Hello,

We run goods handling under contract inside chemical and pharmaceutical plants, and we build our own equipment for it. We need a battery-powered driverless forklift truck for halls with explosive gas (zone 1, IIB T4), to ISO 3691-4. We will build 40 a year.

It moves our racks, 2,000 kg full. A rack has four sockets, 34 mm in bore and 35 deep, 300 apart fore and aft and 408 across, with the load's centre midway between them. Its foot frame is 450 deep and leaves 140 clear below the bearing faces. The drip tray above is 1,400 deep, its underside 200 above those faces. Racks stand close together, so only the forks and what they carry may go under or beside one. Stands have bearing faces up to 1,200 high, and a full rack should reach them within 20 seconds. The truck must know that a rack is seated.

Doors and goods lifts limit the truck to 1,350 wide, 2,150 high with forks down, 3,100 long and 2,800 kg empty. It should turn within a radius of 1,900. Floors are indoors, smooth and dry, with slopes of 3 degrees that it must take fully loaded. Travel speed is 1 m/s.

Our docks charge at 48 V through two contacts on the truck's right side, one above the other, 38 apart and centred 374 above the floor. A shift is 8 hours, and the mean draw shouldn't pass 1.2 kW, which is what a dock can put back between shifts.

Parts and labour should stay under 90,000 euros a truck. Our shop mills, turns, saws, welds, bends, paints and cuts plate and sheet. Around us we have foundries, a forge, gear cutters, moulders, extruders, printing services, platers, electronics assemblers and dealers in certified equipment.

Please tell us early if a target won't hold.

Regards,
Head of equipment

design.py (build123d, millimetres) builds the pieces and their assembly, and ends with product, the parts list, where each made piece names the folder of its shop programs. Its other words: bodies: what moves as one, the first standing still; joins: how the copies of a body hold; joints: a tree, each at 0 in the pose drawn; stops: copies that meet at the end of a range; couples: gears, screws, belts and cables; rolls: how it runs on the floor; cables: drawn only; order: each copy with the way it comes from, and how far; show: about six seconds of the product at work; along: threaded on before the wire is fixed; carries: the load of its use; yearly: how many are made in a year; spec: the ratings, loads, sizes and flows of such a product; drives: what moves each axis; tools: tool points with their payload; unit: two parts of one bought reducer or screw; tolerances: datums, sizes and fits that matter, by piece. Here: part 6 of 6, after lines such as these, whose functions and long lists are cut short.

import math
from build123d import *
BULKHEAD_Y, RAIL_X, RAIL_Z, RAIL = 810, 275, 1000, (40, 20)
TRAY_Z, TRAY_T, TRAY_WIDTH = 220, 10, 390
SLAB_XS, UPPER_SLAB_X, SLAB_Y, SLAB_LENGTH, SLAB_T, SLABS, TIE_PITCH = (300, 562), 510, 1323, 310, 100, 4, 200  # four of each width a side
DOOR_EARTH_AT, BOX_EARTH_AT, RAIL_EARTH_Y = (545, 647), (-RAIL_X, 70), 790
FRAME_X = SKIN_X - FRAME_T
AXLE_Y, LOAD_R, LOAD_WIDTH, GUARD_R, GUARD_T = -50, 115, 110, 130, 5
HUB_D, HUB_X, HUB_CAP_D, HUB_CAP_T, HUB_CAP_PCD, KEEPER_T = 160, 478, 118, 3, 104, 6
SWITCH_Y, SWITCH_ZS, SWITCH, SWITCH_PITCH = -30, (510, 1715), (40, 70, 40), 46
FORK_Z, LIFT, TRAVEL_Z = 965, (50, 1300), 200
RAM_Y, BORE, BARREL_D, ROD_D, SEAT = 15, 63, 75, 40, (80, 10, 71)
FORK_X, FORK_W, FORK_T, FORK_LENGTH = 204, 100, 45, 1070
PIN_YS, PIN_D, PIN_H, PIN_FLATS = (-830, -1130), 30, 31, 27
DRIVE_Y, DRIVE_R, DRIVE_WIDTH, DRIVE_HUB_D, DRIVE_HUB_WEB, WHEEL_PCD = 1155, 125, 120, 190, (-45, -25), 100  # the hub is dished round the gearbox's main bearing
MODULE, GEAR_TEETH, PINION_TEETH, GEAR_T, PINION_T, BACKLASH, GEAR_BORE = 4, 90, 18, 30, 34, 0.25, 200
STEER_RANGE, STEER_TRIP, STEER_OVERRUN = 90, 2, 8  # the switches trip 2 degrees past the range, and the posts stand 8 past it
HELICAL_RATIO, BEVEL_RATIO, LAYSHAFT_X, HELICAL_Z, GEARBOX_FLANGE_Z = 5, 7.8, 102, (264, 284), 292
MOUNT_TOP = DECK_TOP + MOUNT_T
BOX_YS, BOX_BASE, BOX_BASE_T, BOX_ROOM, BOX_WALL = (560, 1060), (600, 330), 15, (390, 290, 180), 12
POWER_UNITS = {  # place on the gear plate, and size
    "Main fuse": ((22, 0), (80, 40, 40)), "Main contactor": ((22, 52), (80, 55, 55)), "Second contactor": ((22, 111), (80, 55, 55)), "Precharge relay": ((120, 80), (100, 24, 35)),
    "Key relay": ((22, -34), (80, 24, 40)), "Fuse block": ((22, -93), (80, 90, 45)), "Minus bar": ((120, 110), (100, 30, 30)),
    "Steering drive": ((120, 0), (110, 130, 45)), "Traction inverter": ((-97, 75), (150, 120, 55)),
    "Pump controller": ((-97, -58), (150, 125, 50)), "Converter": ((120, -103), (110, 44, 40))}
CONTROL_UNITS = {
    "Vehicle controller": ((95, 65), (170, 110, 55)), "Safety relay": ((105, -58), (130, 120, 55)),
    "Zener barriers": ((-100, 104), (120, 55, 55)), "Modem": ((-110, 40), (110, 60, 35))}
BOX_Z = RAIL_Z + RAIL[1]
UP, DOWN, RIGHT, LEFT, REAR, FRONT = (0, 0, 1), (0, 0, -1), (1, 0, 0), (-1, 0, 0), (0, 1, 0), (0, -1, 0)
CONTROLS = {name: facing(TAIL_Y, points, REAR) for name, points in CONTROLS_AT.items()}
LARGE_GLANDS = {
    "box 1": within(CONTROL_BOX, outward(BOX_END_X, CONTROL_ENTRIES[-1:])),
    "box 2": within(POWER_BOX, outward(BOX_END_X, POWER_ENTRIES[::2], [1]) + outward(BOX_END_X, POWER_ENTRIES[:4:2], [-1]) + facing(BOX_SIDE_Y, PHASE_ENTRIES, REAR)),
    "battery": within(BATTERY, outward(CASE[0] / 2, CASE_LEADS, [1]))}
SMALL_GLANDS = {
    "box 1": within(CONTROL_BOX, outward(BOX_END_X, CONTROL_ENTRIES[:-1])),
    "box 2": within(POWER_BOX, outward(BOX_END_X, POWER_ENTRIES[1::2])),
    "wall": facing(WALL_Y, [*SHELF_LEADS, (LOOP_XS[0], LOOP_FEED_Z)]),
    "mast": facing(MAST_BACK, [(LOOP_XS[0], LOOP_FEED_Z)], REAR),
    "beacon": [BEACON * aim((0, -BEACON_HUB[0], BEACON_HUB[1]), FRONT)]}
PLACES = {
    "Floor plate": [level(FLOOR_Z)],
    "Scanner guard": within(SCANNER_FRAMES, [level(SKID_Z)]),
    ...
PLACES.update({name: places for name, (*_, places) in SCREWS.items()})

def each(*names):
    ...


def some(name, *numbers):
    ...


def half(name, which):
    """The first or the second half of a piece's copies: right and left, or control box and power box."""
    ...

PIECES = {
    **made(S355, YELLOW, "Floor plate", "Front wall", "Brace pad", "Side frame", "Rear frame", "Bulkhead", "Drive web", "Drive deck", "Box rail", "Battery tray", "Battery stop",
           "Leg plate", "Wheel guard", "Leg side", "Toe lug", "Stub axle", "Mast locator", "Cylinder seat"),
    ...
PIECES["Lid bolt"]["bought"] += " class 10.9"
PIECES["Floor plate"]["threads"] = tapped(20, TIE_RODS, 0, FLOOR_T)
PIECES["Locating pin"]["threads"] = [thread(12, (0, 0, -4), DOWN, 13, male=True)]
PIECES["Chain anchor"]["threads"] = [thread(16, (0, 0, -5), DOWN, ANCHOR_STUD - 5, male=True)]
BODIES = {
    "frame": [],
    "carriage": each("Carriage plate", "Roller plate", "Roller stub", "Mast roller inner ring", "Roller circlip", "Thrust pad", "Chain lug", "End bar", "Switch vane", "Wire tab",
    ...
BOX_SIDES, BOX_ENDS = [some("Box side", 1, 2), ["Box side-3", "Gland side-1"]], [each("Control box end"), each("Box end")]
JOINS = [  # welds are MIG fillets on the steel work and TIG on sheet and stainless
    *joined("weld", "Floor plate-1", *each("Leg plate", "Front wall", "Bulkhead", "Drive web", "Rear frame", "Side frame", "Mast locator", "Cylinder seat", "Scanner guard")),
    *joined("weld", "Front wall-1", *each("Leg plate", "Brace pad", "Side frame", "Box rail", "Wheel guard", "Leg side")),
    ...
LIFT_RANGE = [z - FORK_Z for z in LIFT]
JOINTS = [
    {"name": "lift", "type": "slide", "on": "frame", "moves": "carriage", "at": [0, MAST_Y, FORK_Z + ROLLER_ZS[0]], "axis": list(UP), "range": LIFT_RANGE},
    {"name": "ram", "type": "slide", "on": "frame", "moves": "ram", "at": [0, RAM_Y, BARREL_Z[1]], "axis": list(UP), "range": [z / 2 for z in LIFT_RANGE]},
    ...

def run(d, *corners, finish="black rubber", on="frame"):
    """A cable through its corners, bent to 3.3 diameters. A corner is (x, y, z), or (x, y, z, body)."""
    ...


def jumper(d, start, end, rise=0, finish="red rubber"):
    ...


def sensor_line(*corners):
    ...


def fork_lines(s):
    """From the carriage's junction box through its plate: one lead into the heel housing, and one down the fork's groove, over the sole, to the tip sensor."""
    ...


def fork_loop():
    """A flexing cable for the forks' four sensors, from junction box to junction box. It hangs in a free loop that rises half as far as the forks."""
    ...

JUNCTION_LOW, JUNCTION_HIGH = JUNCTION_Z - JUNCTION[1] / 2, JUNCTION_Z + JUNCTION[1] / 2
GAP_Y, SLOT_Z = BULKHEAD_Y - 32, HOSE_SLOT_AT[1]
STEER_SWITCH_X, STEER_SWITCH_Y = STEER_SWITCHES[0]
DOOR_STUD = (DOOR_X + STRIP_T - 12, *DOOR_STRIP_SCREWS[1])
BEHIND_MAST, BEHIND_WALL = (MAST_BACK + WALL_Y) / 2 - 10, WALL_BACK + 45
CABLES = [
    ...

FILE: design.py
    sensor_line((-385, SWITCH_Y + 20, SWITCH_ZS[0]), (-385, BEHIND_MAST, SWITCH_ZS[0]), (-385, BEHIND_MAST, SLOT_Z), (-385, BEHIND_WALL, SLOT_Z), (-95, BEHIND_WALL, 540), (-95, BEHIND_WALL, JUNCTION_LOW)),
    sensor_line((-385, SWITCH_Y + 20, SWITCH_ZS[1]), (-385, BEHIND_MAST, SWITCH_ZS[1]), (-335, BEHIND_MAST, 1650), (-335, BEHIND_MAST, SLOT_Z), (-335, BEHIND_WALL, SLOT_Z), (-60, BEHIND_WALL, 520), (-60, BEHIND_WALL, JUNCTION_LOW)),  # lift switches
    sensor_line((STEER_SWITCH_X, DRIVE_Y + STEER_SWITCH_Y, MOUNT_TOP + 25), (STEER_SWITCH_X, DRIVE_Y + STEER_SWITCH_Y, 470), (-185, DRIVE_Y + STEER_SWITCH_Y, 470), (-185, DRIVE_Y - STEER_SWITCH_Y, 470),
                (STEER_SWITCH_X - 4, DRIVE_Y - STEER_SWITCH_Y, 470), (STEER_SWITCH_X - 4, DRIVE_Y - STEER_SWITCH_Y, MOUNT_TOP + 25)),
    sensor_line((STEER_SWITCH_X + 4, DRIVE_Y - STEER_SWITCH_Y, MOUNT_TOP + 25), (STEER_SWITCH_X + 4, DRIVE_Y - STEER_SWITCH_Y, 490), (4, GAP_Y + 7, 490), (4, GAP_Y + 7, TRAY_Z - 40), (4, BEHIND_WALL, TRAY_Z - 40), (4, BEHIND_WALL, JUNCTION_LOW)),  # steering switches
    fork_loop(),
    *fork_lines(1), *fork_lines(-1),
    *[jumper(4, (-RAIL_X, y + BOX_EARTH_AT[1], BOX_Z + BOX_BASE_T + 6), (-RAIL_X, RAIL_EARTH_Y + dy, BOX_Z + 6), 25, "green rubber") for y, dy in zip(BOX_YS, (-2.5, 2.5))],  # earth straps of the boxes
    run(4, (*DOOR_STUD, "door"), (FRAME_X - 5, *DOOR_STUD[1:], "door"), (FRAME_X - 11, DOOR_STUD[1], 570), (DOOR_EARTH_AT[0] + 5, GAP_Y + 4, 570),
        (DOOR_EARTH_AT[0], GAP_Y + 6, DOOR_EARTH_AT[1]), (DOOR_EARTH_AT[0], BULKHEAD_Y - 6, DOOR_EARTH_AT[1]), finish="green rubber"),  # earth strap of the door, with slack for its swing
]


def put(copies, way=UP, travel=150, **more):
    return {"put": [copies] if isinstance(copies, str) else copies, "from": list(way), "travel": travel, **more}


def fit(*names, travel=80, only=None):
    """Screws, nuts and fittings go in along their own axes: one step for each direction."""
    steps = []
    for name in names:
        ways = {}
        for copy, place in zip(each(name), PLACES[name]):
            if only is None or copy in only:
                ways.setdefault(tuple(round(v) for v in Plane(place).z_dir), []).append(copy)
        steps += [put(copies, way, travel) for way, copies in ways.items()]
    return steps


def sided(name, travel=150):
    return [put(half(name, 0), RIGHT, travel), put(half(name, 1), LEFT, travel)]


def one_by_one(*names, way=UP, travel=150):
    return [put(copy, way, travel) for copy in each(*names)]


def glands(where):
    """Screws in the glands of one box or wall."""
    steps = []
    for name, groups in (("Cable gland", LARGE_GLANDS), ("Small gland", SMALL_GLANDS)):
        homes = [home for home, places in groups.items() for _ in places]
        steps += fit(name, only=[copy for copy, home in zip(each(name), homes) if home == where])
    return steps


def bench(name, steps, way=UP, travel=150, **more):
    """Built aside as a group, then put in."""
    return [{"group": name, "steps": steps}, put(f"@{name}", way, travel, **more)]


def load_wheel(k):
    out, inward = ((RIGHT, LEFT), (LEFT, RIGHT))[k - 1]
    bearing = lambda n: [f"Wheel bearing inner ring-{n}", f"Wheel bearing outer ring-{n}"]
    return bench(f"load wheel {k}", [put(f"Load hub-{k}"), put([f"Load tyre band-{k}", f"Load tyre-{k}"], out), put(bearing(k), inward), put(f"Wheel spacer-{k}", out), put(bearing(k + 2), out)], out)


def flameproof_box(k, plate, units):
    inside = [put(f"{plate}-1", UP, 260), *fit("Gear plate screw", only=half("Gear plate screw", k)), put(each(*units), UP, 260),
              *fit("Unit screw", only=each("Unit screw")[2 * len(CONTROL_UNITS):] if k else each("Unit screw")[:2 * len(CONTROL_UNITS)])]
    rest = fit("Stopping plug") if k else [*fit("Board spacer"), put("IO board-1", UP, 260), *fit("Board screw")]
    return bench(f"box {k + 1}", [put(f"Box base-{k + 1}"), put(BOX_SIDES[k]), put(BOX_ENDS[k]), put(f"Box flange-{k + 1}"), *inside, *rest, *glands(f"box {k + 1}"),
                                  *bench(f"lid {k + 1}", [put(f"Box lid-{k + 1}"), put(half("Lid handle", k))]), *fit("Lid bolt", only=half("Lid bolt", k))], UP, 450)


def heel(k):
    return [*bench(f"heel sensor {k}", [put(f"Heel bracket-{k}"), put(f"Heel sensor-{k}"), *fit("Heel sensor screw", only=half("Heel sensor screw", k - 1))]),
            *bench(f"heel housing {k}", [put(f"Heel cover-{k}"), put(f"Heel cheek-{2 * k - 1}", RIGHT)], UP, 650), put(f"Heel cheek-{2 * k}", UP, 650)]


def panel(name, sonars, way, *more):
    return bench(name.lower(), [put(f"{name}-1"), *fit("Sonar", only=some("Sonar", *sonars)), *fit("Panel nut", only=some("Panel nut", *sonars)), *more], way)


ORDER = [
    # the chassis weldment; it, and each weldment below, is painted before anything is screwed to it
    put("Floor plate-1"), put(each("Scanner guard"), DOWN, 25), put(each("Leg plate")), *fit("Stub axle"), put(each("Mast locator", "Cylinder seat")), put("Front wall-1"), put(each("Brace pad"), REAR),
    *sided("Wheel guard"), *sided("Leg side"), *fit("Toe lug"), put("Bulkhead-1"), put("Battery tray-1"), put(each("Battery guide")), put("Battery stop-1"),
    put(each("Drive web")), put("Rear frame-1", REAR),
    put("Drive deck-1"), put(each("Box rail")), *sided("Side frame"), put(each("Hood lug")),
    # load wheels
    *load_wheel(1), *load_wheel(2), *fit("Wheel keeper", "Axle bolt, thread lock"),
    *[step for guard, tab in zip(each("Toe guard", "Left toe guard"), each("Toe tab")) for step in bench(guard[:-2].lower(), [put(guard), put(tab, REAR)], FRONT, 300)],
    *fit("Toe screw, thread lock", "Toe lug screw, thread lock", "Hub cap", "Hub cap screw, thread lock"),
    put("Static chain-1", RIGHT), *fit("Static chain screw, thread lock", travel=20), *fit("Buffer", "Slot trim"), *fit("Hose bush", only=some("Hose bush", 2, 3)),
    # roller bed, steering drive, scanners, ballast, pump
    *[put(list(pair)) for pair in zip(each("Bed spindle"), each("Bed roller"))], *fit("Spindle screw, thread lock", travel=25),
    *bench("steering drive", [
        put(each("Gearbox case", "Gearbox layshaft", "Gearbox output")),
        *bench("drive wheel", [put("Drive hub-1"), put(each("Drive tyre band", "Drive tyre"), LEFT)], LEFT, 300), *fit("Wheel bolt, thread lock"), put("Stop dog-1", LEFT), *fit("Dog screw, thread lock"),
        *bench("gear guard", [put("Gear pan-1"), *one_by_one("Gear guard")]), put("Steering gear-1"),
        put(each("Slewing inner ring", "Slewing outer ring")), *fit("Outer ring screw, thread lock"), put("Mounting plate-1"), *fit("Inner ring screw"), *fit("Gear pan screw, thread lock", travel=120),
        put(each("Stop post"), DOWN), *fit("Stop post screw", "Steering switch"),
        *bench("steering motor", [put(each("Steering servo", "Steering shaft")), put("Steering pinion-1", DOWN), put("Pinion keeper-1", DOWN), *fit("Pinion screw, thread lock")]),
        *fit("Servo screw"), *bench("traction motor", [put(each("Traction motor", "Traction rotor")), put("Gearbox pinion-1", DOWN)], UP, 200), *fit("Motor screw, thread lock"),
        put(each("Brake", "Brake disc")), *fit("Brake screw, thread lock"), put("Motor encoder-1"), *fit("Encoder screw"), put("Motor cap-1"), *fit("Motor cap screw")], UP, 1300),
    *fit("Mount bolt"), *fit("Safety scanner", "Scanner screw", travel=1400),
    *[put(some(name, 2 * k + 1, 2 * k + 2), UP, 1200) for name in ("Ballast slab", "Upper slab") for k in range(SLABS)], *fit("Tie rod", travel=900), *fit("Tie washer", "Tie nut", travel=40),
    put("Pump unit-1", UP, 900), *fit("Pump screw"), put("Junction box-1", UP, 800), *fit("Junction box screw"), put("Isolator-1", UP, 500), *fit("Isolator screw"),
    put("Charging unit-1", path=[[0, 20, 0], [0, 0, 700]]), *fit("Charging unit screw"),
    *glands("wall"), *fit("Connector", "Connector screw"),
    # mast and cylinder
    *bench("mast", [
        put("Mast tie-1"), put("Cylinder stay-1", FRONT), put("Upright-1", RIGHT), put("Left upright-1", LEFT), put(each("Mast foot", "Mast head"), REAR),
        *sided("Brace arm"), put(each("Brace flange"), REAR), *sided("Brace rib"), put("Foot flange-1", REAR), *sided("Jack lug"), put("Lidar shelf-1"),
        put(each("Mast cover"), REAR), *fit("Mast cover screw, thread lock"), put("Height encoder-1", FRONT), *fit("Height encoder screw"), put("Gauge hood-1", FRONT), *fit("Gauge hood screw, thread lock"),
        *fit("Lift switch", "Lift switch screw"), *fit("Hose bush", only=some("Hose bush", 1)), *glands("mast")], UP, 1400),
    *[step for k in (1, 2) for step in bench(f"jack {k}", [put(f"Jack screw-{k}"), put(f"Jack nut-{k}", DOWN)])],
    put(each("Brace shim"), UP, 200), *fit("Brace washer", "Brace bolt"), *fit("Foot washer", "Foot bolt", travel=170),
    *fit("Navigation lidar", "Lidar screw, thread lock", "Antenna", "Optical head"), *fit("Panel nut", only=each("Panel nut")[-3:-1]),
    *bench("cylinder", [
        put("Cylinder base-1"), put("Cylinder barrel-1"), put("Barrel collar-1"),
        *bench("ram", [put("Piston-1"), put("Piston seal-1", DOWN), put("Guide ring-1"), put("Rod O-ring-1"), put("Piston rod-1"), *fit("Piston screw, thread lock")], UP, 400),
        put("Rod guide-1", UP, 800), *fit("Rod guide screw"), put("Rod wiper-1", UP, 750)], path=[[0, 0, SEAT[2] + 9], [0, -20, 0], [0, 0, 1700]]),
    put("Stay cap-1", FRONT), *fit("Stay screw, thread lock"), *fit("Cylinder set screw, thread lock", travel=30), *fit("Port seal", "Burst valve"),
    # carriage and forks
    *bench("carriage", [
        put("Carriage plate-1"), put(each("Roller plate", "Chain lug", "End bar", "Switch vane"), REAR), *fit("Roller stub"), put("Wire tab-1", RIGHT),
        *[put([f"Mast roller inner ring-{k}", f"Mast roller-{k}"], RIGHT if k < 3 else LEFT) for k in (1, 2, 3, 4)], *fit("Roller circlip", "Thrust pad", "Fork junction box", "Fork box screw"),
        put(some("Fork stop", 2, 3), FRONT), *sided("Fork", 320), put(some("Fork stop", 1, 4), FRONT), *fit("Fork stop screw"),
        put(each("Blade cladding")), *heel(1), *heel(2), *fit("Cheek screw, thread lock", "Cheek shoulder screw, thread lock"), put(each("Shank cladding"), FRONT), *fit("Cladding screw, thread lock", "Locating pin"),
        put(each("Fork nose"), FRONT), *fit("Nose screw, thread lock", "Tip sensor", "Tip sensor screw", "Fork sole", "Sole screw, thread lock")], UP, 950),
    put(each("End stop")), *fit("End stop screw"),
    # chains and crosshead
    *[step for k, end in enumerate(each("Mast chain end", "Carriage chain end"), 1) for step in bench(f"anchor {k}", [
        put(f"Chain anchor-{k}"), put(f"Anchor lock nut-{k}", DOWN), put(end), put(f"Chain pin-{k}", LEFT), put(f"Pin clip-{k}", UP, 20)], UP, 1000)],
    *fit("Anchor nut", travel=60),
    *bench("crosshead", [
        put("Crosshead-1"), *[step for k, out in ((1, RIGHT), (2, LEFT)) for step in bench(f"sheave {k}", [
            put(f"Sheave-{k}"), put([f"Sheave bearing inner ring-{k}", f"Sheave bearing outer ring-{k}"], out), put(f"Sheave circlip-{k}", out)], out)], *fit("Journal circlip")]),
    *fit("Keeper spacer", "Chain keeper"), *fit("Crosshead screw, thread lock", travel=130),
    *bench("backrest", [put("Backrest bar-1"), put(each("Backrest post"), REAR)], UP, 300), *fit("Post screw"),
    *bench("guard", [put("Guard face-1"), *one_by_one("Guard rim", way=REAR)], FRONT), *fit("Guard screw, thread lock"),
    # electrics
    *flameproof_box(0, "Control plate", CONTROL_UNITS), *flameproof_box(1, "Power plate", POWER_UNITS), *fit("Box bolt"), *fit("Earth screw", travel=250),
    *bench("battery", [put("Case base-1"), put(each("Case side")), put(each("Case end", "Case lead end")), put(half("Louvre", 0), FRONT), put(half("Louvre", 1), REAR),
                       put("Floor liner-1", UP, 650), put(each("Side liner", "End liner", "Lead end liner"), UP, 650), put("Battery-1", UP, 650), *glands("battery"),
                       *bench("case lid", [put("Case lid-1"), put(each("Hood standoff"), DOWN), put("Lid liner-1", DOWN), put("Vent hood-1"), *fit("Vent hood screw, thread lock")]),
                       *fit("Case lid screw, thread lock")], RIGHT, 1100),
    put(each("Battery clamp"), UP, 100), *fit("Case bolt", travel=100), *fit("Battery plug"),
    # covers
    *bench("hood", [put("Roof-1"), *sided("Hood cheek"), put(each("Hatch rail", "Hood foot"), DOWN), *fit("Hood plug", "Roof grommet", "Stop button"), *fit("Panel nut", only=some("Panel nut", 9, 10)),
                    put(each("Beacon base", "Beacon dome", "Beacon cage")), *fit("Roof screw, thread lock"), *glands("beacon")], UP, 300),
    *[put(half(name, k), path=[[0, 0, -120], [out, 0, 0]]) for name in ("Hood washer", "Hood screw, thread lock") for k, out in enumerate((100, -100))],
    *panel("Side panel", (1, 2, 3), RIGHT, put("Charging plate-1", RIGHT), *fit("Charging contact", "Charger screw", "Contact screw"), put("Dock switch-1", LEFT), *fit("Charger nut")),
    *panel("Left panel", (4, 5, 6), LEFT), *panel("Tail panel", (7, 8), REAR, *fit(*CONTROLS), *fit("Panel nut", only=each("Panel nut")[10:-3])),
    *bench("door", [put("Door-1"), put(each("Hinge leaf", "Hinge wing"), REAR), put("Door gasket-1", LEFT), put("Door strip-1", RIGHT), *fit("Door strip screw", "Door strip nut"),
                    put(each("Door lock", "Door latch"), RIGHT), *fit("Panel nut", only=each("Panel nut")[-1:]), put("Door cam-1", LEFT)], path=[[0, 15, 0], [150, 0, 0]]),
    *fit("Hinge screw"),
    *fit("Hatch", "Hatch screw"),
    *fit("Long strip", "Middle strip", "Strip screw, thread lock", "Tail screw, thread lock", "Status lamp", "Lamp screw", "Side safety edge", "Tail safety edge", "Edge screw"),
]

# The rating holds where a rack stands: midway between the locating pins, 780 from the fork's face. There the truck's own moment is 1.4 times the load's.
# Only the drive wheel is braked: the safety relay holds the truck to 0.3 m/s forks first, and it takes slopes with the load uphill.
PAYLOAD, LOAD_Y = 2000, sum(PIN_YS) / 2
product = {
    "name": "Explosion-proof forklift AGV",
    "yearly": 40,
    "pieces": PIECES,
    "bodies": BODIES,
    "joins": JOINS,
    "joints": JOINTS,
    "stops": [{"joint": "lift", "at": LIFT_RANGE[0], "between": ["Roller plate-1", "Buffer-1"]}, {"joint": "lift", "at": LIFT_RANGE[1], "between": ["Roller plate-1", "End stop-1"]}],

    "couples": [
        {"follows": "ram", "drive": "lift", "ratio": 0.5, "cable": True},  # it is the ram that drives the carriage, through the two chains
        {"follows": "pinion", "drive": "steering", "ratio": -GEAR_TEETH / PINION_TEETH, "between": ["Steering pinion-1", "Steering gear-1"]},
        {"follows": "layshaft", "drive": "traction", "ratio": -BEVEL_RATIO, "between": ["Gearbox layshaft-1", "Gearbox output-1"], "unit": True},
        {"follows": "rotor", "drive": "layshaft", "ratio": -HELICAL_RATIO, "between": ["Gearbox pinion-1", "Gearbox layshaft-1"], "unit": True},
    ],
    "drives": [
        {"joint": "lift", "by": ["Cylinder barrel-1", "Piston-1"], "rated": 25700, "peak": 28800, "speed": 120, "brake": True},
        {"joint": "steering", "by": ["Steering servo-1", "Steering shaft-1"], "rated": 300, "peak": 750, "speed": 60},  # 65 N m through 5:1
        # 5.5 N m, and three times that, through 39:1 at 90%; laden, 3 degrees of slope ask 460, and 560 to start. The brake gives 620, more than the laden truck's drive tyre grips
        {"joint": "traction", "by": ["Traction motor-1", "Traction rotor-1"], "rated": 190, "peak": 575, "speed": 458, "brake": True},
    ],
    "tools": [{"on": "Fork-1", "at": [0, LOAD_Y, FORK_Z + FORK_T], "payload_kg": PAYLOAD}],  # both forks share it
    "rolls": {"along": list(FRONT), "wheels": [["traction", "Drive tyre-1"], ["load wheel 1", "Load tyre-1"], ["load wheel 2", "Load tyre-2"]], "driven_by": "traction"},
    "carries": [{"on": each("Fork"), "newtons": round(PAYLOAD * 9.81)}],
    "tolerances": {
        **{hub: {"features": [{"at": at, "size": "js7"}]} for hub, at in (("Load hub", [HUB_D / 2, 0, LOAD_WIDTH / 2]), ("Drive hub", [DRIVE_HUB_D / 2, 0, 0]))},
    },
    "cables": CABLES,
    "order": ORDER,
    "show": [
        {"move": {"lift": TRAVEL_Z - FORK_Z}, "seconds": 1.2},
        {"move": {"traction": -360}, "seconds": 1.2},
        {"move": {"steering": STEER_RANGE}, "seconds": 0.7},
        {"move": {"steering": 0}, "seconds": 0.7},
        {"move": {"traction": 0}, "seconds": 1.5},
        {"move": {"lift": LIFT_RANGE[1]}, "seconds": 1.8},
        {"move": {"lift": 0}, "seconds": 0.7},
    ],
    "spec": {"grams": 2800000, "volts": 48, "watts": 1200, "run_hours": 8,
             "loads": [{"in": "Cylinder barrel-1", "bar": 185},
                       *[{"on": fork, "newtons": round(PAYLOAD * 9.81 / 2), "way": list(DOWN), "at": [side * FORK_X, LOAD_Y, FORK_Z + FORK_T]} for fork, side in zip(each("Fork"), (1, -1))]]},
}
